Hello,

We need a robotic lawn mower with its charging dock, one that finds its way by satellite positioning and needs no buried wire. We supply garden machines to a chain of DIY stores that reviews its range with us every year, and returned machines weigh heavily in that review. Users must therefore be able to change the blades and the battery with hand tools, without opening the electronics. We plan 20,000 sets a year.

It should mow up to 800 m² in an eight-hour day, run for two hours on a charge and climb a 45% slope. The cutting height, from 35 to 80 mm, is set from the phone. One person carries the mower, so it may weigh 15 kg at most without the dock. It has to fit within 750 mm length, 520 mm width and 300 mm height, so that it passes under garden benches. The dock may cover 900 × 650 mm of lawn.

It stays outdoors all season and gets hosed down: IP66 for the mower. The dock sees only rain. IEC 60335-2-107 applies. The mower must notice a push of 50 N from any side, and being lifted. The blades must stand still within 2 s of a stop, and the stop control must work even if the software hangs or a sensor lead breaks.

It has to take our 18 V, 6 Ah battery pack (74 × 116 × 42 mm, 1 kg, XT30 2+2 plug), our 21 V, 4.5 A charger with its screwed 5.5 × 2.1 mm plug, and the corrections that our reference station sends at 868 MHz.

We mould plastics and assemble by hand. Our moulds don't hold bearing fits, and we have no paint shop.

Kind regards

---

**What the lawn asks of the drive and the blades**

The area sets the cutting width. At 0.35 m/s a 220 mm cut covers 0.22 × 0.35 × 3,600 = 277 m² an hour, or about 235 m² with 15% overlap. So 800 m² takes 3.4 hours of mowing. With two-hour runs and one charge of about 1.5 hours, that fits the day.

I budget 13 kg for the mower. On a 45% slope gravity pulls with 52 N, and rolling drag on grass, taken as 0.15 of the load, adds 17 N. With 220 mm wheels that is 69 × 0.11 / 2 = 3.8 N m at each of two driven wheels. A bought 42 mm planetary gearmotor of 30 W and 120:1 gives 4.5 N m continuously and 8 N m at peak, at up to 0.5 m/s.

Two driven rear wheels also steer, with casters under the nose. The alternative is a steered front axle. With a 340 mm wheelbase and 40° of lock it turns about a point 340 / tan 40° = 405 mm from the mower's middle, and it needs a steering drive. Two driven wheels turn on the spot, which helps in corners and in front of the dock.

Each gearmotor sits on a moulded flange with a 6001 bearing close to the wheel, and the whole slides into the chassis from the side as a cartridge. The caster stem is bent from 10 mm stainless rod. Half the mower's weight on one caster, tripled for a jolt, is 191 N. At 51 mm from the wheel's centre this gives 191 × 51 / 98 = about 100 MPa, half of what 304 yields at.

**Stones, roots and the cutter**

A rigid steel bar 220 × 40 × 2 mm weighs about 140 g and carries some 27 J at 3,000 rpm, all of which can go into a stone. A 35 mm blade of 2.5 g that swings on a pivot carries about 1 J and folds back. I take three, on a disc of 192 mm. An 80 W brushless motor drives the disc directly.

The cutter rises and falls by 60 mm, 15 mm more than asked. A deck on one 120 mm hinged arm would tilt by 29° over that stroke. So the motor's cup slides on two upright 8 mm rods, and a Tr8 × 2 screw lifts it. Its thread rises at about 5°, below the friction angle of about 8.5° at a friction of 0.15, so it holds without a brake. The small lift motor turns it through 2:1 gears at 3 mm/s. Its driver holds the current to 0.24 A, because the motor's peak would overload the nut's carrier at the lower stop.

The cup only rests on the nut's carrier. Seven ramps at the front of the blade shield can therefore push the deck up over a root. The worst case is a stump beside the ramps while both wheels push at their peak: 2 × 8 / 0.11 = 145 N. It acts 113 mm below the bushes, nearly in line with one rod. If that rod takes the whole 16.4 N m, it sees 16,400 / 50 = 328 MPa. Hardened shaft steel carries this; a mild steel rod could yield. The left rod locates the cup. The right one stands in slots with 0.65 mm of sideways play each way, so the spacing of the moulded seats can't jam the slide.

**Feeling a push from any side**

A sprung bar across the nose would miss pushes from the side and the rear, and wouldn't notice a lift. I let the whole outer body float instead: cover, skirt and rear guard stand on four rubber pillars. Together they give 13.6 N/mm. Magnets in the body pass Hall sensors under the chassis lid, and 2.5 mm of travel, or 34 N, counts as a bump. The body can move 8 mm fore and aft, 5 mm sideways and 5 mm up. If someone lifts the chassis itself, the caster stems drop 8 mm and take their own magnets away from sensors.

At 0.35 m/s the mower carries ½ × 13 × 0.35² = 0.8 J. The pillars absorb ½ × 13.6 × 8² = 0.44 J, and the braking wheels must take the rest. Full speed would bring 1.6 J, so I keep 0.5 m/s for mapped, clear paths.

The red stop bar on top moves a magnet over two sensors. Each opens one of two switches in series in the motor supply, through comparators and without software. Once the bar is released, only the controller keeps them open, so a hung one could let the drives restart. Each switch needs its own latch on the main board, which holds it open without software; this isn't in the model yet. While a latch is set, pressing the power key must restart the controller, and letting the key go must clear the latch, provided the bar is up. A hung controller then can't start the drives under the user's hand. A broken lead reads out of range and also stops the drives.

**Keeping a hose out**

Most of the electronics sit in a tub with a lid. Display and antenna lie on top of it under a gasketed panel, and camera and tail light are sealed units in the body. A 4.5 mm sponge cord in the rim is squeezed to 3 mm, and 18 screws and two bolts hold the lid down. Stop, bump and lift are all sensed through closed walls, so no moving rod passes through. The wheel shafts run in lip seals, and a bellows closes the opening round the cutter. The battery has its own bay, open downward, with a gasketed hatch and a potted socket; changing it leaves the tub closed.

**Finding two contacts in the dock**

Satellite positioning is good to about 20 mm. A 7 mm charging pin on an 18 mm plate allows only 5.5 mm to either side. So a camera in the tail reads two 50 mm white markers on the dock's tower while the mower reverses in. The pins are sprung, and they stay dead until the dock finds the mower across them. Contacts under the belly would collect wet grass; these stand 164 mm above the ground. The satellite antenna lies flat on top under a plastic cap, with a free view of the sky.

**Materials and moulds**

At 20,000 a year nearly every plastic piece is worth a mould, mostly with 3 mm walls drawn in one direction. With no paint shop, each colour is a piece of its own: orange cover, dark skirt, red bar. These are ASA, which keeps its colour in the sun. Tub and lid are PP-GF30. Pieces that hold bearings or bushes are mostly PA6-GF30. Their seats are moulded with stock and then cut to an interference of 0.05 mm, since the moulds don't hold the fit. Slides form the motor sockets in the tub's sides. The tread is moulded over the wheel core. Blades are stamped, hardened and ground.

**Putting it together, and back apart**

The lift and the cutter's motor go into the open tub from above, then the wheel cartridges, boards and leads. The lid is built on the bench, and its leads lie in loops that let it rise 150 mm. Leads from the body have plugs on top of the lid. The cutter's cable has a loop for the stroke. Body, wheels and disc come last. A user reaches the blades with a hexagon key and the battery through four screws.

**Check against the brief**

- Area: to be tested. By calculation it takes about 5 hours with two-hour runs. In heavy grass, with one-hour runs, it takes nearly the full eight, before any time for turning.
- Two hours' running: to be tested. The pack's 108 Wh allows 54 W on average. Drives and electronics take about 20 W, which leaves the cutter less than half its rating. At its full 80 W a charge lasts 1.1 hours; if heavy grass must have two, the pack has to grow, which I must ask you.
- 45% slope: torque is met, 3.8 of 4.5 N m. Grip on wet grass is to be tested.
- Cutting height: the range is met, 30 to 90 mm. Setting it from the phone is not met yet: the mower has Wi-Fi and Bluetooth, but the app has yet to be written.
- Mass: met, 13 of 15 kg; the dock adds 1.9 kg.
- Size: met, about 660 × 465 × 260 mm. The dock covers about 800 × 590 mm.
- 50 N push: to be tested. A level push through the middle is sensed at 34 N by calculation; low and oblique pushes also tilt or turn the body.
- Lift sensing: to be tested.
- Blades still in 2 s: to be tested. With about 0.0009 kg m², rated torque needs 0.0009 × 314 / 0.25 = 1.1 s.
- Stop control: not met yet. By its circuit, pressing the bar or breaking a lead cuts the drives without software, but a hung controller could restart them once the bar is up. The latches must be added, then tested with the controller hung and with each sensor lead cut.
- IP66 and IEC 60335-2-107: to be tested. So is the dock in rain; its tower has a lapped seam and a hood over the board.
- Battery, charger and corrections: the XT30 2+2 socket and the screwed 5.5 × 2.1 mm jack match. The bay leaves the pack's 74 mm only 0.6 mm of play: its tolerance must be known before tooling. The antenna receives 868 MHz; your station's protocol must be checked against it.
- Blade and battery change: met, with a hexagon key and a screwdriver, the tub closed.

Three weak spots remain. Nothing looks forward, so the mower finds an unmapped obstacle by touching it; whether the nose needs a sensor is for you to say. After a bump is sensed, only 5.5 mm of stroke is left for braking. The wheels' 0.36 J takes 65 N there, half the mower's weight; if wet grass grips less, the stroke must grow or the speed fall. And there is no mechanical brake: without power, shorted motors and gearing hold the mower, so it may creep on a steep bank. If they hold less than 52 × 0.11 / 2 = 2.9 N m a wheel, brakes must be added.

design.py (build123d, millimetres) builds the pieces and their assembly, and ends with product, the parts list, where each made piece names the folder of its shop programs. Its other words: bodies: what moves as one, the first standing still; joins: how the copies of a body hold; joints: a tree, each at 0 in the pose drawn; after: joints that move first; loose: taken away before the rest moves; stops: copies that meet at the end of a range; couples: gears, screws, belts and cables; springs: their two ends; cables: drawn only; order: each copy with the way it comes from, and how far; show: about six seconds of the product at work; yearly: how many are made in a year; spec: the ratings, loads, sizes and flows of such a product; turn: leaves its place by turning; drives: what moves each axis; unit: two parts of one bought reducer or screw. Part 1 of 4:

FILE: design.py
"""Wire-free RTK lawn mower in its dock.

X points to the nose and Y to the left. The mower's heights count from under its wheels,
its lengths from the rear axle; the dock's studs carry it DECK above the ground.
"""
import functools
import math
from itertools import accumulate

from build123d import *


DECK = 10
WALL = 3
AXLE_Z = 110
DRAFT = 1

# ---------------------------------------------------------------- floating body
COVER_WALL = 3
BROW_Z = 205
# Half the body's plan at BROW_Z: x, y, lean of the cover's wall, flare of the skirt
NOSE_PLAN = [(409, 0, 7, 27), (408, 46, 7, 28), (402, 94, 7, 31), (384, 131, 9, 40), (350, 158, 11, 39),
             (305, 177, 12, 37), (255, 186, 13, 35), (215, 188, 13, 36), (185, 189, 13, 38)]
SIDE_PLAN = [(140, 190, 13, 42), (80, 190, 13, 42), (0, 190, 13, 38), (-70, 190, 13, 34), (-121, 187, 8, 34)]
TAIL_PLAN = [(-149, 158, 4, 21), (-162, 125, 4, 15), (-175, 85, 4, 13), (-183, 42, 4, 13), (-185, 0, 4, 13)]
SPINE = [(-200, 188), (-175, 202), (-140, 218), (-100, 230), (-68, 236), (-36, 242), (0, 247), (40, 250.5),
         (100, 251.5), (160, 251.5), (230, 249.5), (300, 246), (360, 242), (420, 236)]
CROWN = [(-200, 19), (-100, 18), (0, 10), (120, 11), (300, 12), (420, 12)]  # fall of the deck 160 from the centre line
SHOULDER = 24
FENDER_R, FENDER_Y = 131, 208
# The cover over a wheel: angle about the axle, shoulder (x, y), hollow (x, y, z), root (radius, y)
FENDER = [(0, (166, 181), (150, 209, 120), (133, 211)), (15, (152, 181), (142, 202, 149), (133, 203)),
          (30, (138, 181), (134, 194, 188), (133, 197)), (45, (116, 179), (110, 186, 217), (134, 190)),
          (60, (84, 167), (76, 179, 235), (134, 190)), (75, (42, 157), (38, 175, 240), (133, 191)),
          (90, (0, 157), (0, 176, 239), (132, 192)), (105, (-38, 157), (-36, 175, 232), (132, 192)),
          (120, (-72, 157), (-68, 175, 221), (132, 192)), (135, (-103, 163), (-98, 179, 203), (132, 191)),
          (150, (-126, 170), (-124, 183, 180), (132, 192)), (165, (-139, 168), (-140, 184, 149), (133, 197)),
          (180, (-144, 163), (-146, 180, 118), (134, 200))]
# Camera pod, half its plan: top edge (x, y), foot (x, y), width of the blend
POD = [((-126, 0), (-104, 0), 14), ((-126, 18), (-104, 22), 14), ((-128, 35), (-108, 43), 14), ((-139, 42), (-125, 50), 13),
       ((-153, 43), (-147, 50), 12), ((-166, 43), (-164, 50), 9), ((-172, 42), (-172, 48), 4), ((-173, 31), (-174, 35), 3),
       ((-173, 0), (-175, 0), 3)]
POD_Z = 242
CAMERA, CAMERA_EARS, CAMERA_WINDOW, WINDOW_X = (-153, 0, 224), 23, 20, -172.3
NOTCH_Z, LENS_Z, LENS_TOP, LENS_Y = 140, 160, 176, 134
SEAM = [(0, NOTCH_Z), (206, NOTCH_Z), (257, 199.5), (430, 209.5)]  # where cover and skirt meet, in side view
SEAM_R, SEAM_GAP, SEAM_STEP = 24, 0.3, 2
CREASE = [(-200, 136), (-100, 136), (60, 98), (214, 98), (276, 179), (410, 186)]
NOSE_FLARE = [(30, 1.025), (48, 1), (75, 0.97), (92, 0.93), (101, 0.8), (115, 0.62), (133, 0.46), (162, 0.26), (190, 0.07)]
TAIL_FLARE = [(30, 1.2), (100, 1), (118, 0.95), (124, 0.7), (131, 0.4), (138, 0.25), (190, 0)]
HEM_Z, TAIL_HEM_Z = 48, 118
ARCH_R, ARCH_OPENING, ARCH_Y, ARCH_ROOT = 124.7, 119, (199, 228), 178
OPENING = (35, 389, 89, 72, 72)  # rear, front, half width, rear and front corner radius
STRIP_TOP, STRIP_Y, STRIP_FRAME, STRIP_RIBS, STRIP_PITCH = 98, (136, 172), 7, 20, 15
STRIP_THICK, STRIP_BORDER = [(40, 2.4), (60, 4.6), (76, 6.4), (104, STRIP_FRAME)], 6  # height and thickness; width of the chamfer
STRIP_PEGS, STRIP_PEG_Z, STRIP_PEG = (-120, -60, 0, 60, 120), 70, 5
LABEL = (164, 154, 176)  # width, lower and upper edge
BODY_SCREWS, TAB = [(391, 62, 215), (336, 146, 212), (-162, 88, 181)], 3.5  # x, y and the height of the joint
# The body stands on four rubber pillars of 3.4 N/mm each, which centre it and give way all round. The foot of each rises on a pin
# when the body is lifted, wherever it is held.
PILLAR_TABS = [(270, 168, 202), (-131, 149, NOTCH_Z - SEAM_GAP)]  # x, y and the top of the skirt's tab
PILLAR, PILLAR_PLATE, PILLAR_THREAD, PILLAR_PIN, PILLAR_GUIDE = (20, 30), 2, (6, 7), 8, 11
PILLARS = [(x, y, top - TAB - PILLAR[1]) for x, y, top in PILLAR_TABS]
BUMP, SWAY, LIFT_PLAY = 8, 5, 5  # the body's travel fore and aft, sideways and upward
GUARD_POSTS, POST = [(-171, 62), (-156, 116)], 12
BODY_MAGNETS, MAGNET, MAGNET_SEAT, MAGNET_Z = [(30, 108), (285, 104)], (8, 3), 4.05, 233
CONTACT_Y, CONTACT_Z, CONTACT_X, CONTACT_SCREW_X = 40, 154, -188.2, -172
CONTACT_WIDTH, CONTACT_DROP, CONTACT_TAIL, CONTACT_SHEET, CONTACT_BEND = 18, 14, 6, 0.8, 0.8

# ---------------------------------------------------------------- chassis
TUB, TUB_DRAFT, RIM_Z = (-140, 372, 150, 60, 85), 1.5, 174  # rear, front, half width, rear and front corner radius
FLOOR_Z, WELL_Z, TROUGH_Z, TROUGH_X = 120, 82, 74, 38
RIM, SEAL_CORD, GROOVE_Z = 7, 4.5, 168
LID_TOP, LID_Z, LID_SLOPE = (-132, 366, 130, 55, 100), 230, ((-150, 192), (-22, 230))
LID_SCREWS = [(385, 58, 0), (362, 128, 40), (316, 158.6, 73), (215, 163, 90), (125, 163, 90), (45, 163, 90), (-65, 163, 90),
              (-140, 129, 147), (-153, 45, 180)]  # x, y, way of the lug
LID_BOLT = (-5, 163, 90)
LID_COLUMNS = [(45, 163, 222), (-5, 163, 222), (-65, 163, 203)]
LID_WINDOW, LID_RIBS = (160, 250, 35, 8), (113, 157.5)
GROMMET_X, GROMMET_HOLE, VENT = 10, 10, (352, 0)
GROMMETS = [(GROMMET_X, 24 * k) for k in range(-2, 3)]
SHELL_LEAD, LEAD_PLUG, LEAD_PLUG_X = 3, (9, 34), -53  # diameter of the leads through the lid; their plugs
BAY, BAY_Z = (-122, -48, 76, 5), 128
BATTERY, BATTERY_LEAD, XT30 = (74, 116, 42), (-85, 69), (15.6, 5.2, 13.7)  # XT30 with two signal pins
SOCKET_MOUTH, SOCKET_FLANGE, SOCKET_EARS = -5, 2.5, 13.5  # of the battery's socket, from the top of the bay
HATCH, HATCH_SCREWS = (-131, -40, 93, 8), [(-116, 86), (-54, 86)]
BEAM = [(-149, 140, 20), (-144, 161, 6), (-108, 161, 5), (-80, 128, 6), (-98, 97, 5), (-135, 97, 2)]
BEAM_Z, BEAM_SCREWS = 105, [(-106, 108), (-91, 126)]
GUARD_PLAN = [(-130, 170), (-160, 169), (-183, 152), (-200, 112), (-211, 56), (-214, 0)]
GUARD_X, GUARD_Z, GUARD_DRAFT = -142, (64, 112), 0.6
GUARD_RIBS = [(62, 18), (71, 6), (77, 0), (80, 1.5), (83, 0), (86, 1.5), (89, 0), (92, 1.5), (95, 0), (101, 1), (114, 12)]  # z, set back by

PRESS, END_PLAY = 0.05, 0.3  # interference of a seat that is bored or reamed after moulding; play of what lies between two mouldings
GASKET, GASKET_GAP, GASKET_COLLAR = 4, 2.6, 6.4
WHEEL_BEARING, LEAD_BEARING = (12, 28, 8), (5, 16, 5)  # 6001, 625
STEM_BUSH, ROD_BUSH = (10, 12, 10), (8, 12, 8)  # plain bushes: bore, outside, length

# Thread-forming screws: diameter, pilot, clearance, boss
SMALL, MEDIUM, LARGE = (2.9, 2.3, 3.3, 6), (3.5, 2.8, 4, 7.2), (4.2, 3.3, 4.7, 8.6)

# ---------------------------------------------------------------- top panel
PANEL_Z, PANEL_WALL, PANEL_FOOT = 251, 2.5, 231
APRON, APRON_TOP = (28, 386, 93, 66, 74), [(0, 243), (160, 243.5), (400, 233)]
PLINTH, PLINTH_DRAFT, PLINTH_TOP = (59, 382, 85, 58, 70), 22, [(0, 251), (235, 251), (400, 246)]
DRY_ROOM, PANEL_SCREWS, PANEL_FEET = (143, 358, 62, 10, 61), [(152, 69), (240, 69), (338, 62)], [(88, 45)]
PUCK_X, PUCK_R, PUCK_RING, PUCK_Z = 305, 63, 46, 260
ANTENNA, ANTENNA_SCREWS = (90, 24.4), 28
BEZEL, SCREEN = (139, 230, 56, 18, 27), (156, 194, 40, 1)
KEY_X, KEY_PITCH = 207, 17.5
KEY_WELL, KEY_SWITCH, FILM_Z = 15, 13, PANEL_Z + 0.2  # the film flexes over a well, in which a switch of that height stands
DISPLAY_BOARD, DISPLAY_Z, DISPLAY_SCREWS = (147, 223, 51, 3), 236.2, [(151, 46), (219, 46)]
STOP, STOP_Z, STOP_TRAVEL = (100, 136, 49, 26, 8), 260, 5
STOP_GUIDES, STOP_MAGNET, STOP_WALL = [(119, 34)], (122, 0), 2.2
STOP_MAGNET_Z = LID_Z + STOP_TRAVEL + 1
RAIN, RAIN_Z, RAIN_PINS = (38, 55, 12, 3), 240, [(47, 3)]

# ---------------------------------------------------------------- drive wheels
WHEEL_Y, WHEEL_HALF, TOOTH_R, TREAD_R, WHEEL_RIM = 205, 21, 110, 99.5, (91.3, 94.5)
TEETH, TOOTH_FOOT, TOOTH_TIP = 18, 9.6, 3.8
RING_R, CAP_HOOKS, CAP_SEAT = (81, 91), 6, 16
SOCKET_Y, SOCKET, SOCKET_BORE, SOCKET_SCREWS = 163, 68, 55, 27
FLANGE, GEARBOX, GEARBOX_PLATE, GEARBOX_PCD = 4, 42, 50, 42  # 42 mm planetary gear motor
SHAFT, SHAFT_FLATS, SHAFT_SEAL, HEXAGON = WHEEL_BEARING[0], 10, 7, 24

# ---------------------------------------------------------------- casters
CASTER_X, CASTER_Y, TRAIL, CASTER_R, CASTER_HALF = 315, 112, 25, 44, 24
STEM, STEM_BEND, STEM_BOW, STEM_KNEE, STEM_TOP = 10, 15, 45, 88.5, 163
CASTER_HUB, CASTER_CAP = 15, 24
HOUSING_Z, BUSH_FLANGE, STEM_SCREWS = (117, 145), (18, 1), 21.5
CASTER_DROP, DOME_Z = 8, STEM_TOP + 1  # off the ground the stem drops and takes its magnet away from the board on the dome

# ---------------------------------------------------------------- cutter and lift, at a cutting height of 90
CUTTER_X, CUT_WIDTH, STROKE, OVERRUN = 160, 220, 60, 1
CUP_R, CUP_Z, CUP_TOP, CARRIAGE_Z, SLEEVE_Z = 38, 110, 213, 199, (188.5, 217)
NUT_CARRIER_Z, NUT_Z = 185, 192
CUTTER_MOTOR, CUTTER_PCD, SHIELD_SCREWS = (50, 60), 36, 29.5
SHIELD_R, SHIELD_Z = 117, (86, 108.5)
SKIDS, SKID_PITCH, SKID_ANGLE = 7, 12, 40
DISC_R, DISC_Z, HUB_SCREWS = 96, 91, 14
HUB_D, HUB_HEIGHT, HUB_PILOT, HUB_BORE = 40, 9, 16, 8
BLADE, BLADE_HOLE, BLADE_EYE, BLADE_EDGE = (35, 18, 0.6), 6.3, 13.4, 17
BLADE_INSERT, INSERT_HEAD = (5.6, 8.1), (7.1, 0.8)  # M4 heat-set insert: its hole and length; its head
BLADE_R = round(CUT_WIDTH / 2 - BLADE[0] + BLADE_EYE)
COLLAR_R, COLLAR_Z, COLLAR_SCREWS = (55, 67), 131, 62
FOLDS, FOLD_R, BELLOWS_GAP, BELLOWS_SQUEEZE, SHIELD_POST = 13, (40.5, 50), 1.6, 0.4, 7
MOTOR_RING = (44, 1.5)
ROD, RODS, ROD_Z = 8, [(98, 56)], (113, 223)
ROD_FLOAT = 0.6  # the left rod locates the carriage; the right one stands in slots and finds its own place
LEAD_X, LEAD, LEAD_BEARINGS = 78, 2, (116, 210)  # Tr8 x 2
MODULE, GEAR_TEETH, PINION_TEETH, GEAR_Z, GEAR_FACE = 1, 40, 20, 218, 6
GEAR_SEAT, PINION_SEAT = (5, 3.5, 2), (4, 3.5, 2.5)  # diameter, over the flats (the pinion has one), hub below the teeth
E_CLIP = (3.2, 7, 0.6)  # groove, outside, thickness
LIFT_MOTOR_X = LEAD_X - MODULE * (GEAR_TEETH + PINION_TEETH) / 2
TOWER, TOWER_Z, TOWER_SCREWS, HOME = (50, 112, 74, 6), 210, [(64, 81), (98, 81)], (72, 42)
HOOD, HOOD_Z = (84, 36), SLEEVE_Z[1] + OVERRUN  # rear and inner side of the hoods over the carriage's sleeves

# ---------------------------------------------------------------- boards
BOARD, BOARD_HOLE = 1.6, 3.2
MAIN_BOARD, MAIN_Z, MAIN_SCREWS = (-126, -26, 62, 3), 141, [(-114, 52), (-56, 52)]
HALL_BOARD, HALL_SCREWS, HALL_Z, HALL_SENSORS = (34, 18), 12.5, 219.8, 3
LID_BOARD, LID_BOARD_Z, LID_BOARD_SCREWS = (-76, -20, 52, 2), 204.5, [(-72, 48), (-24, 48)]
PLUGS = {"battery": (-85, 38), "thermistor": (-99, 40), "charger": (-119, 36), "cutter": (-32, 48), "left motor": (-32, 23), "right motor": (-32, -4),
         "lift": (-32, -27), "computer": (-32, -44), "home": (-72, 56), "left caster": (-100, 56), "right caster": (-100, -56), "lid": (-78, -56)}
LID_PLUGS = {"hall 1": (-36, 48), "hall 3": (-60, 48), "hall 2": (-35, -48), "stop": (-47.5, -48), "hall 4": (-60, -48),
             "display": (-24, -31), "light": (-24, -13), "rain": (-24, 0), "main": (-72, 0)}
DISPLAY_PLUG, DOCK_PLUGS = (190, -20), {"supply": (0, -11), "contacts": (0, 11)}
COMPUTER, COMPUTER_Z, COMPUTER_SCREWS = (258, 323, 28, 3), 132, [(261.5, 24.5), (319.5, 24.5)]
COMPUTER_SOCKETS = {"main": (264, -14, 6), "antenna": (264, 0, 5), "camera": (264, 13, 4)}  # x, y, half width: no two are alike

# ---------------------------------------------------------------- dock, heights from the ground
# Half the plate, nose first: its edge (x, y), outside and inside of its crest (x, y, z), edge of its deck (x, y)
PLATE = [((459, 0), (428, 0, 9.5), (424, 0, 9.5), (420, 0)), ((457, 90), (426, 85, 9.5), (422, 85, 9.5), (418, 85)),
         ((449, 185), (419, 168, 10), (415, 167, 10), (411, 166)), ((414, 262), (376, 230, 11), (373, 226, 11), (370, 222)),
         ((325, 293), (300, 254, 12), (300, 250, 12), (300, 245)), ((200, 294), (200, 255, 12), (200, 251, 12), (200, 246)),
         ((50, 294), (50, 255, 12), (50, 251, 12), (50, 246)), ((-100, 294), (-85, 257, 13), (-80, 250, 13), (-75, 244)),
         ((-205, 254), (-190, 235, 27), (-163, 226, 28), (-143, 215)), ((-295, 185), (-280, 175, 29), (-187, 160, 31), (-160, 150)),
         ((-338, 95), (-320, 92, 30), (-194, 80, 31), (-166, 75)), ((-347, 0), (-329, 0, 30), (-195, 0, 31), (-167, 0))]
STUD, STUD_HEIGHT, STUD_PITCH, STUD_LANE, STUD_FIELD = 6.5, 2.5, (14, 15), 140, 255
PEG_HOLES, PEG_HOLE = [(358, 204), (-243, 174)], (20, 9)
POST_X, POST_SEAM, POST_Y, POST_Z, POST_ROUND = (-298, -223), -241, 78, (54, 280), 12
POST_SCREWS, POST_FOOT_SCREWS = [(55, 90), (55, 228)], [(-256, 45), (-282, 45)]
SPIGOT, POST_LAP, POST_DRAIN, BOARD_HOOD = (9, 13), 3, 6, (38, 137.5, -266)
MARKER, MARKER_Y, MARKER_Z, MARKER_BOSS = 50, 39, 228, (68, 29, 5)
MARKER_FLANK, POST_SLOTS = 32, [(-6, -31, 7, 16), (6, -31, 7, 16), (0, 24, 19, 5)]  # blind slots about each carrier: y, z, width, height
CARRIER, CARRIER_X, CARRIER_GUIDE, CARRIER_TRAVEL = (22, 36), -198, -236, (-4, 2)
PIN_D, PIN_NOSE, PIN_THREAD, PIN_TAIL, CARRIER_SPRING = 7, 2, 4, 10, (14, -252)
DOCK_BOARD, DOCK_BOARD_X, DOCK_BOARD_Z, DOCK_BOARD_SCREWS, JACK_Z = (64, 36), -286, 115, 27, 74


# ================================================================ shapes that many pieces share
def slope(degrees):
    return math.tan(math.radians(degrees))


def polar(radius, degrees, centre=(0, 0)):
    return centre[0] + radius * math.cos(math.radians(degrees)), centre[1] + radius * math.sin(math.radians(degrees))


def circle_of(radius, count, start=0, centre=(0, 0)):
    return [polar(radius, start + 360 * k / count, centre) for k in range(count)]


def both_sides(points):
    return [(x, side * y, *rest) for x, y, *rest in points for side in (1, -1)]


def whole(half):
    """An outline from its left half."""
    return [*half, *((x, -y, *rest) for x, y, *rest in half[::-1] if y)]


def between(table, x):
    """The value at x of a table of (x, value), along straight lines."""
    for (x0, a), (x1, b) in zip(table, table[1:]):
        if x <= x1:
            break
    return a + (b - a) * (x - x0) / (x1 - x0)


def faired(table, x, reach):
    """The same with the corners rounded over reach."""
    return sum(between(table, x + reach * k / 4) * (5 - abs(k)) for k in range(-4, 5)) / 25


def refined(points, times, closed=False):
    """A finer control polygon of the same cubic spline."""
    for _ in range(times):
        ring = [points[-1], *points, points[0]] if closed else [points[0] * 2 - points[1], *points, points[-1] * 2 - points[-2]]
        points = [q for a, b, c in zip(ring, ring[1:], ring[2:]) for q in ((a + b * 6 + c) / 8, (b + c) / 2)]
        points = points if closed else points[:-1]
    return points


def all_round(half):
    """A closed ring from its left half, nose first."""
    return [*half, *(Vector(p.X, -p.Y, p.Z) for p in half[-2:0:-1])]


def outward(ring):
    """The level normals of a ring."""
    return [Vector(b.Y - a.Y, a.X - b.X).normalized() for a, b in zip([ring[-1], *ring], [*ring[1:], ring[0]])]


def lofted_wire(ring):
    ring = [*ring[len(ring) // 2 - 1:], *ring[:len(ring) // 2 - 1]]
    return Wire([Edge.make_bspline(ring, list(range(len(ring) + 1)), 3, periodic=True)])


def lofted(rings):
    """A solid through closed splines; the first and the last are level."""
    return Solid.make_loft([lofted_wire(ring) for ring in rings])


def in_panels(ring, span=6):
    """The same closed spline as a chain of short ones."""
    count = len(ring)
    knot = lambda k: (ring[(k - 1) % count] + ring[k % count] * 4 + ring[(k + 1) % count]) / 6
    poles = lambda k: [knot(k), (ring[k] * 2 + ring[k + 1]) / 3, *(ring[(k + i) % count] for i in range(1, span)),
                       (ring[(k + span) % count] * 2 + ring[(k + span - 1) % count]) / 3, knot(k + span)]
    return Wire([Edge.make_bspline(poles(k), [0] * 3 + list(range(span + 1)) + [span] * 3, 3) for k in range(span // 2, count, span)])


def sculpted(sections, count, wall=0):
    """A body lofted in count even steps through half sections that run from its top to its foot; with wall, the room inside it."""
    rows = list(zip(*(refined(section, 3) for section in sections)))
    rings = [refined(all_round(row), 1, closed=True) for row in rows]
    if wall:
        last = len(rings) - 1
        normal = lambda j, i: (rings[min(j + 1, last)][i] - rings[max(j - 1, 0)][i]).cross(rings[j][(i + 1) % len(rings[j])] - rings[j][i - 1]).normalized()
        top, foot = rings[0][0].Z - wall, rings[-1][0].Z - 2
        rings = [[p - normal(j, i) * wall for i, p in enumerate(ring)] for j, ring in enumerate(rings)]
        rings[0], rings[-1] = [Vector(p.X, p.Y, top) for p in rings[0]], [Vector(p.X, p.Y, foot) for p in rings[-1]]
    run = [0, *accumulate(sum((p - q).length for p, q in zip(a, b)) for a, b in zip(rings, rings[1:]))]
    steps = [between(list(zip(run, range(len(run)))), run[-1] * k / (count - 1)) for k in range(count - 1)]
    return lofted([*([p + (q - p) * (t % 1) for p, q in zip(rings[int(t)], rings[int(t) + 1])] for t in steps), rings[-1]])


def rounded(points, plane=Plane.XY):
    """A closed outline through (u, v) or (u, v, corner radius)."""
    corners, path = [Vector(p[0], p[1]) for p in points], []
    for k, point in enumerate(points):
        here, radius = corners[k], point[2] if len(point) > 2 else 0
        a, b = (corners[k - 1] - here).normalized(), (corners[(k + 1) % len(points)] - here).normalized()
        half = math.radians(a.get_angle(b)) / 2
        reach = radius / math.tan(half)
        path.append([here + a * reach, here + (a + b).normalized() * radius * (1 / math.sin(half) - 1), here + b * reach] if radius else [here])
    edges = []
    for corner, following in zip(path, [*path[1:], path[0]]):
        if len(corner) == 3:
            edges.append(Edge.make_three_point_arc(*map(plane.from_local_coords, corner)))
        if (corner[-1] - following[0]).length > 1e-6:
            edges.append(Edge.make_line(plane.from_local_coords(corner[-1]), plane.from_local_coords(following[0])))
    return Wire(edges)


def grown(points, by):
    """The same outline, wider all round."""
    corners, out = [Vector(p[0], p[1]) for p in points], []
    sense = math.copysign(1, sum(a.cross(b).Z for a, b in zip(corners, [*corners[1:], corners[0]])))
    for k, point in enumerate(points):
        a, b = (corners[k] - corners[k - 1]).normalized(), (corners[(k + 1) % len(points)] - corners[k]).normalized()
        moved = corners[k] + Vector(a.Y + b.Y, -a.X - b.X) * (sense * by / (1 + a.dot(b)))
        radius = point[2] if len(point) > 2 else 0
        out.append((moved.X, moved.Y, radius and max(radius + by * sense * math.copysign(1, a.cross(b).Z), 0.2)))
    return out


def pad(points, start, end, draft=DRAFT, plane=Plane.XY):
    """An outline drawn from start to end along the plane's normal; it narrows by its draft on the way."""
    if not draft:
        return Solid.extrude(Face(rounded(points, plane.offset(start))), plane.z_dir * (end - start))
    foot, head = rounded(points, plane.offset(start)), rounded(grown(points, -abs(end - start) * slope(draft)), plane.offset(end))
    sides = Shell.make_loft([foot, head], True).faces()
    flat = lambda face: Face(Wire.make_polygon([e @ 0 for e in face.outer_wire().order_edges()]))
    sides = [flat(face) if face.geom_type == GeomType.BSPLINE and face.is_planar else face for face in sides]
    return Solid(Shell([Face(foot), *sides, Face(head)])).fix()


def oblong(rear, front, half, radius=0, front_radius=None, y=0):
    front_radius = radius if front_radius is None else front_radius
    return [(rear, y - half, radius), (front, y - half, front_radius), (front, y + half, front_radius), (rear, y + half, radius)]


def across(profile, half=300):
    """A side profile (x, z) drawn through the whole width."""
    return pad(profile, -half, half, 0, Plane.XZ)


def pins(places, start, end, diameter, draft=0.6, plane=Plane.XY):
    """Bosses or holes with that diameter at start; they narrow by their draft towards end."""
    length, way = abs(end - start), plane.z_dir * math.copysign(1, end - start)
    seats = [Plane(plane.from_local_coords((u, v, start)), z_dir=way) for u, v, *_ in places]
    if not draft:
        return [Solid.make_cylinder(diameter / 2, length, seat) for seat in seats]
    return [Solid.make_cone(diameter / 2, diameter / 2 - length * slope(draft), length, seat) for seat in seats]


def pilots(places, mouth, end, screw, plane=Plane.XY):
    """Cored holes for thread-forming screws."""
    return pins(places, mouth, end, screw[1] + 0.1, 0.5, plane)


def rib(a, b, start, end, root=1.8, plane=Plane.XY):
    """A drafted rib from a to b."""
    side = Vector(a[1] - b[1], b[0] - a[0]).normalized() * (root / 2)
    return pad([(p[0] + side.X * k, p[1] + side.Y * k) for p, k in ((a, -1), (b, -1), (b, 1), (a, 1))], start, end, 0.6, plane)


def spun(profile, at=(0, 0)):
    """A profile (r, z) revolved about an upright axis."""
    return Solid.revolve(Face(rounded(profile, Plane.XZ.shift_origin((at[0], 0, 0)).offset(-at[1]))), 360, Axis((*at, 0), (0, 0, 1)))


ORIGIN = [(0, 0)]
SIDEWAYS = {1: Plane((0, 0, AXLE_Z), x_dir=(-1, 0, 0), z_dir=(0, 1, 0)), -1: Plane((0, 0, AXLE_Z), x_dir=(1, 0, 0), z_dir=(0, -1, 0))}
AFT, AHEAD = Plane(x_dir=(0, -1, 0), z_dir=(-1, 0, 0), origin=(0, 0, 0)), Plane.YZ


def hollow(outline, start, end, wall, draft=0.6, plane=Plane.XY):
    """A drafted wall that stands at start."""
    return pad(outline, start, end, draft, plane) - pad(grown(outline, -wall), start, end, -draft, plane)


def edges_above(body, z):
    return [edge for edge in body.edges() if min(vertex.Z for vertex in edge.vertices()) > z]


def cut_sheet(thickness, outline, window=None, holes=(), hole=0):
    """A flat piece: gasket, pane or bare board."""
    with BuildPart() as sheet:
        with BuildSketch():
            add(Face(rounded(outline)))
            if window:
                add(Face(rounded(window)), mode=Mode.SUBTRACT)
            if holes:
                with Locations(*holes):
                    Circle(hole / 2, mode=Mode.SUBTRACT)
        extrude(amount=thickness)
    return sheet.part


def lug(x, y, way, start, end, half=7):
    """An ear on the chassis' rim."""
    frame = Plane((x, y, 0), x_dir=(*polar(1, math.copysign(way, y)), 0), z_dir=(0, 0, 1))
    reach = 7.5 if x > -100 else 5.2
    return pad([(-7.3, -half), (reach, -half, 6), (reach, half, 6), (-7.3, half)], start, end, DRAFT, frame)


def rod_slot(start, end):
    """The seat of the right guide rod."""
    (x, y), half = RODS[0], ROD / 2 + 0.05
    return pad(oblong(x - half, x + half, half + ROD_FLOAT, ROD / 2 - 0.1, y=-y), start, end, 0)


def shank_with_flat(diameter, flat, start, end, both=False):
    """A round section with a flat on +X, or with two."""
    keep = oblong(diameter / 2 - flat if not both else -flat / 2, diameter / 2 if not both else flat / 2, diameter)
    return pins(ORIGIN, start, end, diameter, 0)[0] & pad([(-x, y) for x, y, _ in keep], start, end, 0)


# ================================================================ floating body
def deck(x, y):
    return faired(SPINE, x, 25) - between(CROWN, x) * abs(y / 160) ** 2.5


def cover_sections():
    plan = [*NOSE_PLAN, *SIDE_PLAN, *TAIL_PLAN]
    ways = dict(zip(plan, outward(all_round([Vector(x, y) for x, y, *_ in plan]))))

    def top(x, y):
        corner, middle = Vector(x, y), Vector(200 + (x - 110) * 0.42, y * 0.2)
        inward = (middle - corner).normalized()
        spots = [corner + (middle - corner) * 0.66, corner + (middle - corner) * 0.33 + inward * 8, corner + inward * SHOULDER, corner]
        return [Vector(middle.X, middle.Y, deck(200, 0)), *(Vector(p.X, p.Y, deck(p.X, p.Y)) for p in spots)]

    def plain(row):
        wall = lambda z: Vector(row[0], row[1], z) + ways[row] * ((BROW_Z - z) * slope(row[2]))
        high = deck(*tuple(wall(deck(row[0], row[1])))[:2])
        return [*top(*tuple(wall(high))[:2]), *(wall(z) for z in (high - SHOULDER, (high + 70) / 2, 112, 96, 80, 60, 40))]

    def over_wheel(angle, shoulder, hollow, root):
        at = lambda radius, y: Vector(polar(radius, angle)[0], y, AXLE_Z + polar(radius, angle)[1])
        upper, hollow = top(*shoulder), Vector(hollow)
        below = upper[-1] + (hollow - upper[-1]) * min(SHOULDER / (hollow - upper[-1]).length, 0.5)
        lip, face = max(FENDER_Y, root[1] + 6), at(96, 232) - Vector(0, 0, 10)
        return [*upper, below, hollow, at(*root), at(FENDER_R, lip), at(FENDER_R - 2, 226), face, Vector(face.X * 0.9, 235, 40)]

    return [*map(plain, NOSE_PLAN), *(over_wheel(*row) for row in FENDER), *map(plain, TAIL_PLAN)]


def pod_sections():
    ways, sections = outward(all_round([Vector(foot) for _, foot, _ in POD])), []
    for (edge, foot, blend), way in zip(POD, ways):
        on_deck = lambda p, down: Vector(p.X, p.Y, deck(p.X, p.Y) - down)
        edge, middle, root = Vector(*edge, POD_Z), Vector(-150, 0, POD_Z), on_deck(Vector(foot), 0)
        toe, hidden = on_deck(root + way * blend, 2), on_deck(root + way * blend * 1.6, 9)
        step = min(7 / (root - edge).length, 0.33)
        sections.append([middle + (edge - middle) * 0.35, middle + (edge - middle) * 0.72, edge, edge + (root - edge) * step,
                         root + (edge - root) * step, root, toe, hidden, Vector(hidden.X, hidden.Y, 180) + way * 0.5])
    return sections


@functools.cache
def under_seam(gap=0, tail_z=LENS_TOP):
    """All that lies below the seam between cover and skirt."""
    side = [(SEAM[0][0], 0), *((x, z - gap, SEAM_R * (0 < k < 3)) for k, (x, z) in enumerate(SEAM)), (480, SEAM[-1][1] - gap), (480, 0)]
    half, low = LENS_Y - gap, NOTCH_Z - gap
    tail = [(-300, 0), (-300, low), (-half - 4, low, 8), (-half, tail_z - gap, 6 * (tail_z == LENS_TOP)),
            (half, tail_z - gap, 6 * (tail_z == LENS_TOP)), (half + 4, low, 8), (300, low), (300, 0)]
    if tail_z != LENS_TOP:
        foot = half + 4 - 4 * (tail_z - NOTCH_Z) / (LENS_TOP - NOTCH_Z)
        tail[3], tail[4] = (-foot, tail_z - gap), (foot, tail_z - gap)
    return across(side).fuse(pad(tail, -260, SEAM[0][0], 0, Plane.YZ))


@functools.cache
def stations():
    """Round the body: place at BROW_Z, level normal, lean and flare."""
    plan = [*NOSE_PLAN, *SIDE_PLAN, *TAIL_PLAN]
    ring = refined(all_round([Vector(x, y) for x, y, *_ in plan]), 2, closed=True)
    values = refined([Vector(lean, flare) for *_, lean, flare in [*plan, *plan[-2:0:-1]]], 2, closed=True)
    return [(p, way, v.X, v.Y) for p, way, v in zip(ring, outward(ring), values)]


def skirt_point(station, z, out=0):
    p, way, _, flare = station
    nose = min(max((p.X + 70) / 140, 0), 1)
    share = nose * faired(NOSE_FLARE, z, 10) + (1 - nose) * faired(TAIL_FLARE, z, 6)
    return Vector(p.X, p.Y, z) + way * (flare * share + out)


def brow_point(station, z, out=0):
    p, way, lean, _ = station
    return Vector(p.X, p.Y, z) + way * ((BROW_Z - z) * slope(lean) + out)


@functools.cache
def skirt_body(out=0):
    """The skirt as a full body: a flared wall up to the crease, and above it a straight band to the seam."""
    columns, band = [], []
    for station in stations():
        x = skirt_point(station, 140).X
        crease, seam = faired(CREASE, x, 10), faired([(-200, LENS_Z), (-120, LENS_Z), (110, NOTCH_Z), *SEAM[1:]], x, 12)
        columns.append([skirt_point(station, 40 + (crease - 40) * k / 13, out) + Vector(0, 0, 0.4 * out) for k in range(14)])
        foot, head = columns[-1][-1], brow_point(station, seam, out - SEAM_STEP)
        band.append(foot + (head - foot) * ((214 - out - foot.Z) / (seam - foot.Z)))
    rings = [list(ring) for ring in zip(*columns)]
    wires = [in_panels(ring) for ring in [*rings, band]]
    lower, upper = Shell.make_loft(wires[:-1]), Shell.make_loft(wires[-2:], True)
    return Solid(Shell([Face(wires[0]), *lower.faces(), *upper.faces(), Face(wires[-1])])).fix()


def nose_x(y, z, out=0):
    """Where the skirt's front stands."""
    return between([(p.Y, p.X) for p in (skirt_point(station, z, out) for station in stations()[:18])], abs(y))


def curved_plate(spots, levels):
    """A plate that follows the body; levels: the points of its outer and inner face at each height, as functions of a station."""
    def section(outer, inner):
        curves = [Edge.make_spline([face(s) for s in spots], parameters=list(range(len(spots)))) for face in (outer, inner)]
        return Wire([curves[0], Edge.make_line(curves[0] @ 1, curves[1] @ 1), curves[1], Edge.make_line(curves[1] @ 0, curves[0] @ 0)])
    return Solid.make_loft([section(*level) for level in levels])


def arch(side, wall=0, inner=ARCH_Y[0]):
    radius, outer, foot = ARCH_R - wall, ARCH_Y[1] - wall, 86 - wall - AXLE_Z
    shape = [(-radius - 1, foot), (radius + 1, foot), (radius - 1, radius, radius - 3), (-radius + 1, radius, radius - 3)]
    faces = [(side * (inner - 1), 70), (side * (outer + 0.3), 70), (side * (outer - 1.4), 240), (side * (inner + 1), 240)]
    return pad(shape, inner - 5, outer + 5, 0, SIDEWAYS[side]) & pad(faces, -140, 140, 0, AHEAD)


def tab_z(x):
    """Height of the skirt's tabs."""
    return round(between(SEAM, x) + 0.8, 1) if x > 0 else LENS_Z - SEAM_GAP if x < -150 else NOTCH_Z + 0.6


def facing_wall(x, y):
    return Plane((x, y, 0), x_dir=min(stations(), key=lambda station: (station[0] - Vector(x, y)).length)[1], z_dir=(0, 0, 1))


def guard_top(x):
    return GUARD_Z[1] - (GUARD_X - x) * slope(GUARD_DRAFT)


def guard_post(x, y):
    """The rear guard hangs from it; a web ties it to the skirt's wall."""
    end = guard_top(x + POST / 2)
    return [spun([(0, end), (POST / 2 - 0.5, end), (POST / 2, tab_z(x) - 3), (0, tab_z(x) - 3)], (x, y)),
            rib((2, 0), (50, 0), tab_z(x) - 2, TAIL_HEM_Z + 1, WALL, facing_wall(x, y)) & skirt_body(-2.2)]


def rear_pillar_tab(x, y, top):
    """A plate with a gusset under each edge."""
    half, frame = PILLAR[0] / 2 + 4, facing_wall(x, y)
    plate = pad([(4 - half, -half, half - 0.5), (50, -half), (50, half), (4 - half, half, half - 0.5)], top, top - TAB, DRAFT, frame)
    wedge = pad([(2, top), (50, top), (50, TAIL_HEM_Z + 1), (24, TAIL_HEM_Z + 1), (2, top - TAB)], -20, 20, 0, Plane(frame.origin, frame.x_dir, -frame.y_dir))
    gussets = [rib((3, v), (50, v), top - 1, TAIL_HEM_Z, 2.2, frame) & wedge for v in (half - 1.4, 1.4 - half)]
    return plate.fuse(*gussets) & skirt_body(-2.2)


def front_pillar_tab(x, y, top):
    """A plate between two fins. At the ends of the body's travel the fins, or the rib between them, meet the rubber near its foot."""
    side, r, foot = math.copysign(1, y), PILLAR[0] / 2, top - TAB - PILLAR[1] + 2
    fin = r + BUMP + WALL / 2
    outline = lambda end: oblong(x - fin - 2, end, 25, 5, y=y + side * (25 - r - 1))
    plate, upstand = pad(outline(x + fin + 2), top, top - TAB), pad(outline(x - 5), top, top - 18) - skirt_body(-5)  # behind the dip of the seam
    fins = [rib((x + u, y - side * 5), (x + u, y + side * 40), top - 1, foot, WALL) for u in (fin, -fin)]
    body = plate.fuse(upstand, *fins, rib((x, y + side * (r + SWAY - 0.3)), (x, y + side * 40), top - 1, foot, WALL)) & skirt_body(-2.2)
    over_wall = pad(grown(outline(x + fin + 2), 2), top + 1, foot, 0) - skirt_body(-WALL - 0.3) - under_seam(SEAM_GAP, LENS_Z)
    return body - over_wall


def tab(x, y, half=7):
    """A tab that reaches from the skirt's upper edge to (x, y)."""
    z, frame = tab_z(x), facing_wall(x, y)
    strip = pad([(-half, -half, half - 1), (40, -half), (40, half), (-half, half, half - 1)], z + 1, z - TAB, DRAFT, frame)
    return strip & under_seam(SEAM_GAP, LENS_Z) & skirt_body(-1.5)


@functools.cache
def cover_blank():
    """The cover as its two main mould halves form it."""
    with BuildPart() as inside:
        for x, y, z in both_sides(BODY_SCREWS):
            add(pins([(x, y)], z, 250, MEDIUM[3], -0.6))
            add(pilots([(x, y)], z, 250, MEDIUM), mode=Mode.SUBTRACT)
        add(pins(both_sides(BODY_MAGNETS), MAGNET_Z, 255, MAGNET[0] + 3.6, -0.6))
    with BuildPart() as cover:
        add([sculpted(cover_sections(), 56), sculpted(pod_sections(), 26)])
        add([sculpted(cover_sections(), 56, COVER_WALL), sculpted(pod_sections(), 26, COVER_WALL)], mode=Mode.SUBTRACT)
        add(under_seam(), mode=Mode.SUBTRACT)
        add(pad([(-FENDER_Y - 1, 130), (FENDER_Y + 1, 130), (FENDER_Y - 1, 260), (-FENDER_Y + 1, 260)], -260, 480, 0, AHEAD), mode=Mode.INTERSECT)
        add(pad(oblong(*OPENING), 256, 230, 3), mode=Mode.SUBTRACT)
        ears = both_sides([(CAMERA[0], CAMERA_EARS)])
        add([*(inside.part & sculpted(cover_sections(), 56, COVER_WALL / 2)).solids(), *pins(ears, CAMERA[2], POD_Z - 1.5, SMALL[3], -0.6)])
        magnets = [spun([(0, MAGNET_Z), (MAGNET_SEAT, MAGNET_Z), (MAGNET_SEAT, MAGNET_Z + 3), (3.4, MAGNET_Z + 3), (3.3, deck(x, y) - 3.4),
                         (0, deck(x, y) - 3.4)], (x, y))
                   for x, y in both_sides(BODY_MAGNETS)]
        add([*magnets, *pilots(ears, CAMERA[2], POD_Z - COVER_WALL, SMALL)], mode=Mode.SUBTRACT)
    return cover.part


def camera_eye():
    with BuildPart() as eye:
        with BuildSketch(AFT.offset(-WINDOW_X)):
            with Locations((0, CAMERA[2])):
                Circle(CAMERA_WINDOW / 2 + 0.15)
        extrude(amount=120)
        with BuildSketch(AFT.offset(-WINDOW_X)):
            with Locations((0, CAMERA[2])):
                Circle(CAMERA_WINDOW / 2 - 2.5)
        extrude(amount=-4)
    return eye.part


def make_top_cover():
    eye = camera_eye()
    with BuildPart() as cover:
        add(cover_blank())
        add(eye, mode=Mode.SUBTRACT)
    return cover.part


@functools.cache
def skirt_blank():
    """The skirt as its two main mould halves form it."""
    contacts = both_sides([(CONTACT_SCREW_X, CONTACT_Y)])
    top = LENS_Z - SEAM_GAP
    with BuildPart() as skirt:
        add([skirt_body(), arch(1, 0, ARCH_ROOT), arch(-1, 0, ARCH_ROOT)])
        add(under_seam(SEAM_GAP, LENS_Z), mode=Mode.INTERSECT)
        add([arch(1), arch(-1)])
        add([skirt_body(-WALL), arch(1, WALL, ARCH_ROOT), arch(-1, WALL, ARCH_ROOT)], mode=Mode.SUBTRACT)
        add(across([(-260, 0), (-260, TAIL_HEM_Z), (40, TAIL_HEM_Z), (60, HEM_Z), (480, HEM_Z), (480, 0)]), mode=Mode.SUBTRACT)
        add([*(tab(x, y, 7.5) for x, y, *_ in both_sides([*BODY_SCREWS, *GUARD_POSTS])), *(tab(x, y, 6) for x, y in contacts),
             *pins(contacts, top - 1, top - 10, SMALL[3]), *(pins([(x, y)], tab_z(x) - 2.5, z, 12.6)[0] for x, y, z in both_sides(BODY_SCREWS))])
        add([*(shape for at in both_sides(GUARD_POSTS) for shape in guard_post(*at)),
             *((front_pillar_tab if x > 0 else rear_pillar_tab)(x, y, z) for x, y, z in both_sides(PILLAR_TABS))])
        holes = pilots(contacts, top + 1, top - 11, SMALL)
        for x, y, z in both_sides(BODY_SCREWS):
            holes += pins([(x, y)], z + 1, z - WALL, MEDIUM[2], 0) + pins([(x, y)], z - WALL, tab_z(x) - 5, 7.6, -0.6)
        for x, y in both_sides(GUARD_POSTS):
            holes += pilots([(x, y)], GUARD_Z[1] - 1, GUARD_Z[1] + 14.5, LARGE) + pins([(x, y)], tab_z(x) + 1, GUARD_Z[1] + 17, 7)
        for x, y, z in both_sides(PILLAR_TABS):
            holes += pins([(x, y)], z + 1, z - TAB - 1, 6.6, 0)
        add(holes, mode=Mode.SUBTRACT)
    return skirt.part


def wheel_opening(side):
    toe = polar(ARCH_OPENING, -23, (0, AXLE_Z))
    shape = [(0, 40), (120, 40), (120, HEM_Z), (toe[0] - 7.5, HEM_Z, 8), toe, (0, toe[1])]
    return pins(ORIGIN, 214, 300, 2 * ARCH_OPENING, 0, SIDEWAYS[side])[0] + pad(shape, -side * 214, -side * 300, 0, Plane.XZ)


def label_recess():
    return pad(oblong(-LABEL[0] / 2, LABEL[0] / 2, (LABEL[2] - LABEL[1]) / 2, 2, y=(LABEL[1] + LABEL[2]) / 2), 390, 500, 0, AHEAD) - skirt_body(-0.5)


def peg_holes():
    return [pins([(y, STRIP_PEG_Z)], nose_x(y, STRIP_PEG_Z) - 7, 500, STRIP_PEG - 0.1, 0, AHEAD)[0] for y in STRIP_PEGS]


def make_skirt():
    with BuildPart() as skirt:
        add(skirt_blank())
        add([wheel_opening(1), wheel_opening(-1), label_recess(), *peg_holes()], mode=Mode.SUBTRACT)
    return skirt.part


STRIP_OUTLINE = [(-STRIP_Y[1], HEM_Z), (STRIP_Y[1], HEM_Z), (STRIP_Y[0], STRIP_TOP, 14), (-STRIP_Y[0], STRIP_TOP, 14)]


def strip_chamfer():
    """What the chamfer takes off the strip's ends and upper edge."""
    path = Wire([edge for edge in rounded(STRIP_OUTLINE).edges() if edge.center().Y > HEM_Z + 1])
    sections, count = [], 48
    for k in range(count + 1):
        at, way = path @ (k / count), path % (k / count)
        inward = Vector(way.Y, -way.X) * math.copysign(1, way.X)
        at += way * (8 * (k == count) - 8 * (k == 0))
        face = lambda p, share: Vector(nose_x(p.X, p.Y, faired(STRIP_THICK, p.Y, 8) * share), p.X, p.Y)
        rim, crest = face(at, 0.5), face(at + inward * STRIP_BORDER, 1)
        low, high = rim + (rim - crest) * 0.25, crest + (crest - rim) * 0.5
        sections.append(Wire.make_polygon([low, high, Vector(high.X + 10, low.Y, low.Z)]))
    return Solid.make_loft(sections)


@functools.cache
def strip_blank():
    """The bumper strip without the barbs of its pegs."""
    spots = [*stations()[-16:], *stations()[:17]]
    level = lambda z: (lambda s: skirt_point(s, z, faired(STRIP_THICK, z, 8)), lambda s: skirt_point(s, z, 0.1))
    with BuildPart() as strip:
        add(curved_plate(spots, [level(z) for z in range(44, 105, 6)]))
        add(pad(grown(STRIP_OUTLINE, 0.4), 385, 455, 0.6, AHEAD), mode=Mode.INTERSECT)
        add(strip_chamfer(), mode=Mode.SUBTRACT)
        ribs = []
        for k in range(STRIP_RIBS):
            y = (k - (STRIP_RIBS - 1) / 2) * STRIP_PITCH
            x, top = nose_x(y, HEM_Z), min(STRIP_TOP - 10, STRIP_TOP - 10 - 1.4 * (abs(y) - STRIP_Y[0] + 2))
            section = lambda half, low, high, out: rounded([(y - half, low), (y + half, low), (y + half, high), (y - half, high)], AHEAD.offset(x + out))
            ribs.append(Solid.make_loft([section(1.7, HEM_Z - 3, top, 1.6), section(1.5, HEM_Z - 2.6, top - 0.3, 4),
                                         section(1.1, HEM_Z + 9, top - 1, 8 + (y / 100) ** 2)], True))
        pegs = [pins([(y, STRIP_PEG_Z)], nose_x(y, STRIP_PEG_Z) + 2.5, barb_x(y) - 1, STRIP_PEG + 0.2, 0.6, AHEAD)[0] for y in STRIP_PEGS]
        add([*ribs, *pegs])
    return strip.part


def barb_x(y):
    """Just behind the skirt's wall."""
    return nose_x(abs(y) + STRIP_PEG / 2 + 1, STRIP_PEG_Z) - WALL - 0.5


def strip_barbs():
    return [pins([(y, STRIP_PEG_Z)], barb_x(y), barb_x(y) - 3, STRIP_PEG + 1.3, 18, AHEAD)[0] for y in STRIP_PEGS]


def make_bumper_strip():
    blank = strip_blank()
    with BuildPart() as strip:
        add(blank)
        add(strip_barbs())
    return strip.part


def make_tail_lens():
    middle, foot, top = len(stations()) // 2, LENS_Z - SEAM_GAP, LENS_TOP - 0.2
    level = lambda z: (lambda s: brow_point(s, z, -SEAM_STEP + 0.3), lambda s: brow_point(s, z, -SEAM_STEP - 2.2))
    with BuildPart() as lens:
        add(curved_plate(stations()[middle - 15:middle + 16], [level(foot), level(top)]))
        add(pad([(-LENS_Y - 1, foot - 1), (LENS_Y + 1, foot - 1), (LENS_Y - 1, top, 6), (-LENS_Y + 1, top, 6)], -200, -140, 0, AHEAD), mode=Mode.INTERSECT)
        for y in (CONTACT_Y, -CONTACT_Y):
            add(pad(oblong(y - CONTACT_WIDTH / 2 - 0.3, y + CONTACT_WIDTH / 2 + 0.3, CONTACT_SHEET + 0.2, y=foot), -200, -170, 0, AHEAD),
                mode=Mode.SUBTRACT)
    return lens.part


def make_camera_window():
    with BuildPart() as window:
        with BuildSketch():
            Circle(CAMERA_WINDOW / 2)
        extrude(amount=PANE["thickness"])
    return window.part


def make_charging_plate():
    """An angle: its level leg, with the screw at the origin, lies on the skirt's edge."""
    face, t, r = CONTACT_X - CONTACT_SCREW_X, CONTACT_SHEET, CONTACT_BEND
    with BuildPart() as plate:
        with BuildSketch(Plane.XZ):
            add(Face(rounded([(CONTACT_TAIL, 0), (CONTACT_TAIL, t), (face, t, r + t), (face, -CONTACT_DROP), (face + t, -CONTACT_DROP),
                              (face + t, 0, r)])))
        extrude(amount=CONTACT_WIDTH / 2, both=True)
        fillet([*plate.edges().filter_by(Axis.Z).group_by(Axis.X)[-1], *plate.edges().filter_by(Axis.X).group_by(Axis.Z)[0]], 2)
        Hole(SMALL[2] / 2)
    return plate.part


# ================================================================ chassis
def tub_body(inset=0):
    floor = [(-160, 200), (-160, WELL_Z), (-TROUGH_X, WELL_Z, 2), (-TROUGH_X + 0.5, TROUGH_Z, 4), (TROUGH_X, TROUGH_Z, 4),
             (TROUGH_X + 1.2, FLOOR_Z, 2), (400, FLOOR_Z), (400, 200)]
    return pad(grown(oblong(*TUB), -inset), RIM_Z + bool(inset), 60, TUB_DRAFT) & across(grown(floor, -inset))


def xt30_outline(x=0, y=0, by=0):
    return grown(oblong(x - XT30[0] / 2, x + XT30[0] / 2, XT30[1] / 2, 1, y=y), by)


CASTERS = both_sides([(CASTER_X, CASTER_Y)])
CASTER_SCREWS = circle_of(STEM_SCREWS, 3, 60)
RING_SCREWS = circle_of(COLLAR_SCREWS, 6, 30, (CUTTER_X, 0))
SOCKET_CORNERS = [(a * SOCKET_SCREWS, b * SOCKET_SCREWS) for a in (1, -1) for b in (1, -1)]
BATTERY_SOCKET_SCREWS = [(BATTERY_LEAD[0] + way * SOCKET_EARS, BATTERY_LEAD[1]) for way in (1, -1)]


def hall_bosses(places):
    """The screws of Hall boards; places: x, y and turn."""
    return [polar(way * HALL_SCREWS, turn, (x, y)) for x, y, turn in places for way in (1, -1)]


CASTER_BOARDS = [(x - HALL_SENSORS, y, 90) for x, y in CASTERS]

def pillar_bracket(x, y, seat):
    """A step in the rim, with a guide for the pin and two gussets under it."""
    side, half, low, rim = math.copysign(1, y), PILLAR[0] / 2, GROOVE_Z - WALL, TUB[2] + RIM
    reach = lambda inner, outer, wide, radius=0: [(x - wide, side * inner), (x + wide, side * inner), (x + wide, side * outer, radius),
                                                 (x - wide, side * outer, radius)]
    wedge = pad([(side * v, z) for v, z in ((TUB[2] - 3, low + 1), (abs(y) + 3, low + 1), (abs(y) + 3, low - 6), (TUB[2] - 3, low - 32))],
                x - half, x + half, 0, AHEAD)
    with BuildPart() as bracket:
        add(pad(reach(rim - 1.5, abs(y) + half - 1, half, half - 1), RIM_Z, low))
        add(pad(reach(rim + 0.3, abs(y) + 20, half + 5), seat, RIM_Z + 1, -DRAFT), mode=Mode.SUBTRACT)
        add([*pins([(x, y)], low + 1, seat - PILLAR_GUIDE, 15.4),
             *(rib((x + u, side * (TUB[2] - 2.5)), (x + u, y + side * 2), low + 0.5, low - 33, 2.2) & wedge for u in (8.2, -8.2))])
        add(pins([(x, y)], seat + 1, seat - PILLAR_GUIDE - 1, PILLAR_PIN + 0.2, -0.55), mode=Mode.SUBTRACT)
    return bracket.part


@functools.cache
def tub_blank():
    """The tub as its two main mould halves form it."""
    plan, floor, cutter, lead = oblong(*TUB), FLOOR_Z + WALL, (CUTTER_X, 0), [(LEAD_X, 0)]
    brackets = [pillar_bracket(*at) for at in both_sides(PILLARS[:1])]
    caster_screws = [(x + u, y + v) for x, y in CASTERS for u, v in CASTER_SCREWS]
    under_well = both_sides([*HATCH_SCREWS, *BEAM_SCREWS])
    with BuildPart() as tub:
        add([tub_body(), pad(grown(plan, RIM), RIM_Z, GROOVE_Z - WALL)])
        add(tub_body(WALL), mode=Mode.SUBTRACT)
        # lugs for the lid, brackets for the body's front pillars
        add([lug(x, y, way, RIM_Z, RIM_Z - WALL) for x, y, way in both_sides([*LID_SCREWS, LID_BOLT])])
        add(brackets)
        add(pins(both_sides(LID_SCREWS), RIM_Z - 1, RIM_Z - 16, LARGE[3]))
        add(hollow(grown(plan, 5.1), RIM_Z, GROOVE_Z, 5.2, DRAFT), mode=Mode.SUBTRACT)
        # ribs of the floor
        ribs = [rib((245, -148), (245, 148), floor - 1, floor + 10)]
        ribs += [rib((42, y), (246, y), floor - 1, floor + 9) for y in (104, -104)]
        ribs += [rib((245, y), (366, y), floor - 1, floor + 9) for y in (45, -45)]
        ribs += [rib((x, side * 104), (x, side * 147.5), floor - 1, floor + 8) for x in (85, 160) for side in (1, -1)]
        ribs += [rib((-TROUGH_X + 2, y), (TROUGH_X - 1, y), TROUGH_Z + 2, WELL_Z + 2) for y in (-100, -30, 30, 100)]
        ribs += [rib((x, y), polar(reach, math.copysign(1, y) * way, (x, y)), floor - 1, floor + 22, 2.2) & tub_body(WALL / 2)
                 for x, y in CASTERS for way, reach in ((0, 60), (90, 45), (205, 76), (270, 67))]
        # battery bay, collar of the cutter, caster domes and bosses
        add([*ribs, pad(grown(oblong(*BAY), WALL + 0.9), WELL_Z + 1, BAY_Z + WALL),
             spun([(0, FLOOR_Z + 1), (COLLAR_R[1] + 0.3, FLOOR_Z + 1), (COLLAR_R[1], COLLAR_Z, 1.5), (0, COLLAR_Z)], cutter),
             *(spun([(0, FLOOR_Z + 1), (19.3, FLOOR_Z + 1), (18.8, DOME_Z + WALL, 5), (0, DOME_Z + WALL)], at) for at in CASTERS),
             *pins(BATTERY_SOCKET_SCREWS, BAY_Z + 2, BAY_Z + 10, SMALL[3] + 0.2),
             *pins(caster_screws, floor - 1, floor + 10.5, MEDIUM[3]), *pins(under_well, WELL_Z + 2, WELL_Z + 17, LARGE[3]),
             *pins(both_sides(MAIN_SCREWS), BAY_Z + 2, MAIN_Z, SMALL[3] + 0.4), *pins(both_sides(COMPUTER_SCREWS), floor - 1, COMPUTER_Z, 5.6),
             *pins(both_sides(TOWER_SCREWS), FLOOR_Z + 1, CUP_Z, LARGE[3]), *pins(lead, FLOOR_Z + 1, LEAD_BEARINGS[0] - 3.5, 22),
             *pins(both_sides(RODS), FLOOR_Z + 1, ROD_Z[0] - 2.5, 15), *pins(both_sides(RODS), floor - 1, NUT_CARRIER_Z - STROKE - OVERRUN, 15)])
        add([pad(grown(oblong(*BAY), 0.9), WELL_Z - 1, BAY_Z),
             spun([(0, FLOOR_Z - 1), (COLLAR_R[1] - 2.7, FLOOR_Z - 1), (COLLAR_R[1] - WALL, COLLAR_Z - WALL), (COLLAR_R[0], COLLAR_Z - WALL),
                   (COLLAR_R[0], COLLAR_Z + 1), (0, COLLAR_Z + 1)], cutter),
             *(spun([(0, FLOOR_Z - 1), (16.2, FLOOR_Z - 1), (15.7, DOME_Z, 2), (0, DOME_Z)], at) for at in CASTERS)], mode=Mode.SUBTRACT)
        add([*pins(RING_SCREWS, COLLAR_Z - 1, FLOOR_Z + 2, SMALL[3] + 0.6), *pins(hall_bosses(CASTER_BOARDS), DOME_Z + 0.5, RIM_Z, SMALL[3] + 0.2)])
        low, seat = LEAD_BEARINGS[0], (LEAD_BEARING[1] - PRESS) / 2
        add([*pilots(both_sides(LID_SCREWS), RIM_Z + 1, RIM_Z - 17, LARGE), *pins(both_sides([LID_BOLT]), RIM_Z + 1, RIM_Z - 4, 4.5, 0),
             *pilots(hall_bosses(CASTER_BOARDS), RIM_Z, DOME_Z + 1.5, SMALL), *pilots(BATTERY_SOCKET_SCREWS, BAY_Z - 1, BAY_Z + 8, SMALL),
             *pilots(caster_screws, FLOOR_Z - 1, FLOOR_Z + 11, MEDIUM), *pilots(under_well, WELL_Z - 1, WELL_Z + 14.5, LARGE),
             *pilots(both_sides(MAIN_SCREWS), MAIN_Z, BAY_Z + WALL, SMALL), *pins(both_sides(COMPUTER_SCREWS), COMPUTER_Z, floor, 1.8, 0),
             *pilots(both_sides(TOWER_SCREWS), floor + 1, CUP_Z + 2.2, LARGE), *pilots(RING_SCREWS, COLLAR_Z + 1, FLOOR_Z + 4, SMALL),
             spun([(0, ROD_Z[0]), (ROD / 2 - 0.6, ROD_Z[0]), ((ROD - PRESS) / 2, ROD_Z[0] + 0.6), ((ROD - PRESS) / 2, floor + 0.4),
                   (ROD / 2 + 0.6, floor + 1), (ROD / 2 + 0.6, floor + 2), (0, floor + 2)], RODS[0]), rod_slot(ROD_Z[0], floor + 2),
             spun([(0, low - 1), (6, low - 1), (6, low), (seat, low), (seat, low + LEAD_BEARING[2]), (seat + 0.6, floor), (seat + 0.6, floor + 1),
                   (0, floor + 1)], lead[0]),
             pad(xt30_outline(*BATTERY_LEAD, 0.3), BAY_Z - 1, BAY_Z + 4, 0), *pins([VENT], FLOOR_Z - 1, floor + 1, 12, 0)], mode=Mode.SUBTRACT)
    return tub.part


def motor_socket(side):
    """Tube, ribs and screw bosses that carry a wheel's cartridge."""
    plane, wall = SIDEWAYS[side], TUB[2] - 3.2
    ribs = [rib(polar(29, a), polar(36, a), wall, SOCKET_Y - 1, 2.2, plane) for a in range(45, 360, 90)]
    with BuildPart() as socket:
        add([*pins(ORIGIN, wall, SOCKET_Y, SOCKET_BORE + 7.6, plane=plane), *pins(SOCKET_CORNERS, wall, SOCKET_Y, LARGE[3], plane=plane), *ribs])
    return socket.part


def socket_bores(side):
    plane = SIDEWAYS[side]
    return [*pins(ORIGIN, SOCKET_Y, TUB[2] - 7, SOCKET_BORE, plane=plane), *pilots(SOCKET_CORNERS, SOCKET_Y, SOCKET_Y - 13, LARGE, plane)]


def make_tub():
    sockets = [motor_socket(1), motor_socket(-1)]
    with BuildPart() as tub:
        add(tub_blank())
        add(sockets)
        add([*socket_bores(1), *socket_bores(-1)], mode=Mode.SUBTRACT)
    return tub.part


def lid_body(inset=0):
    foot, below = RIM_Z + WALL, 7 * bool(inset)
    walls = [rounded(grown(oblong(*TUB), -inset), Plane.XY.offset(foot)), rounded(grown(oblong(*LID_TOP), -inset), Plane.XY.offset(LID_Z))]
    roof = [(-150, 160), (400, 160), (400, LID_Z), (*LID_SLOPE[1], 60), LID_SLOPE[0]]
    body = Solid.make_loft(walls, True) & across(grown(roof, -inset))
    is_eave = lambda edge: len({face.normal_at(edge @ 0.5).Z > 0.8 for face in body.faces() if edge in face.edges()}) == 2
    body = body.fillet(5 - inset, [edge for edge in edges_above(body, foot + 5) if is_eave(edge)])
    return body + pad(grown(oblong(*TUB), -inset), foot, foot - below, -DRAFT) if inset else body


# The Hall boards under the lid: place and turn
HALL_PLACES = [*((x, y, 180 * (y > 0)) for x, y in both_sides(BODY_MAGNETS)), (STOP_MAGNET[0] + HALL_SENSORS, 0, -90)]
HALL_BOSSES = hall_bosses(HALL_PLACES)
ANTENNA_HOLES = circle_of(ANTENNA_SCREWS, 3, 0, (PUCK_X, 0))
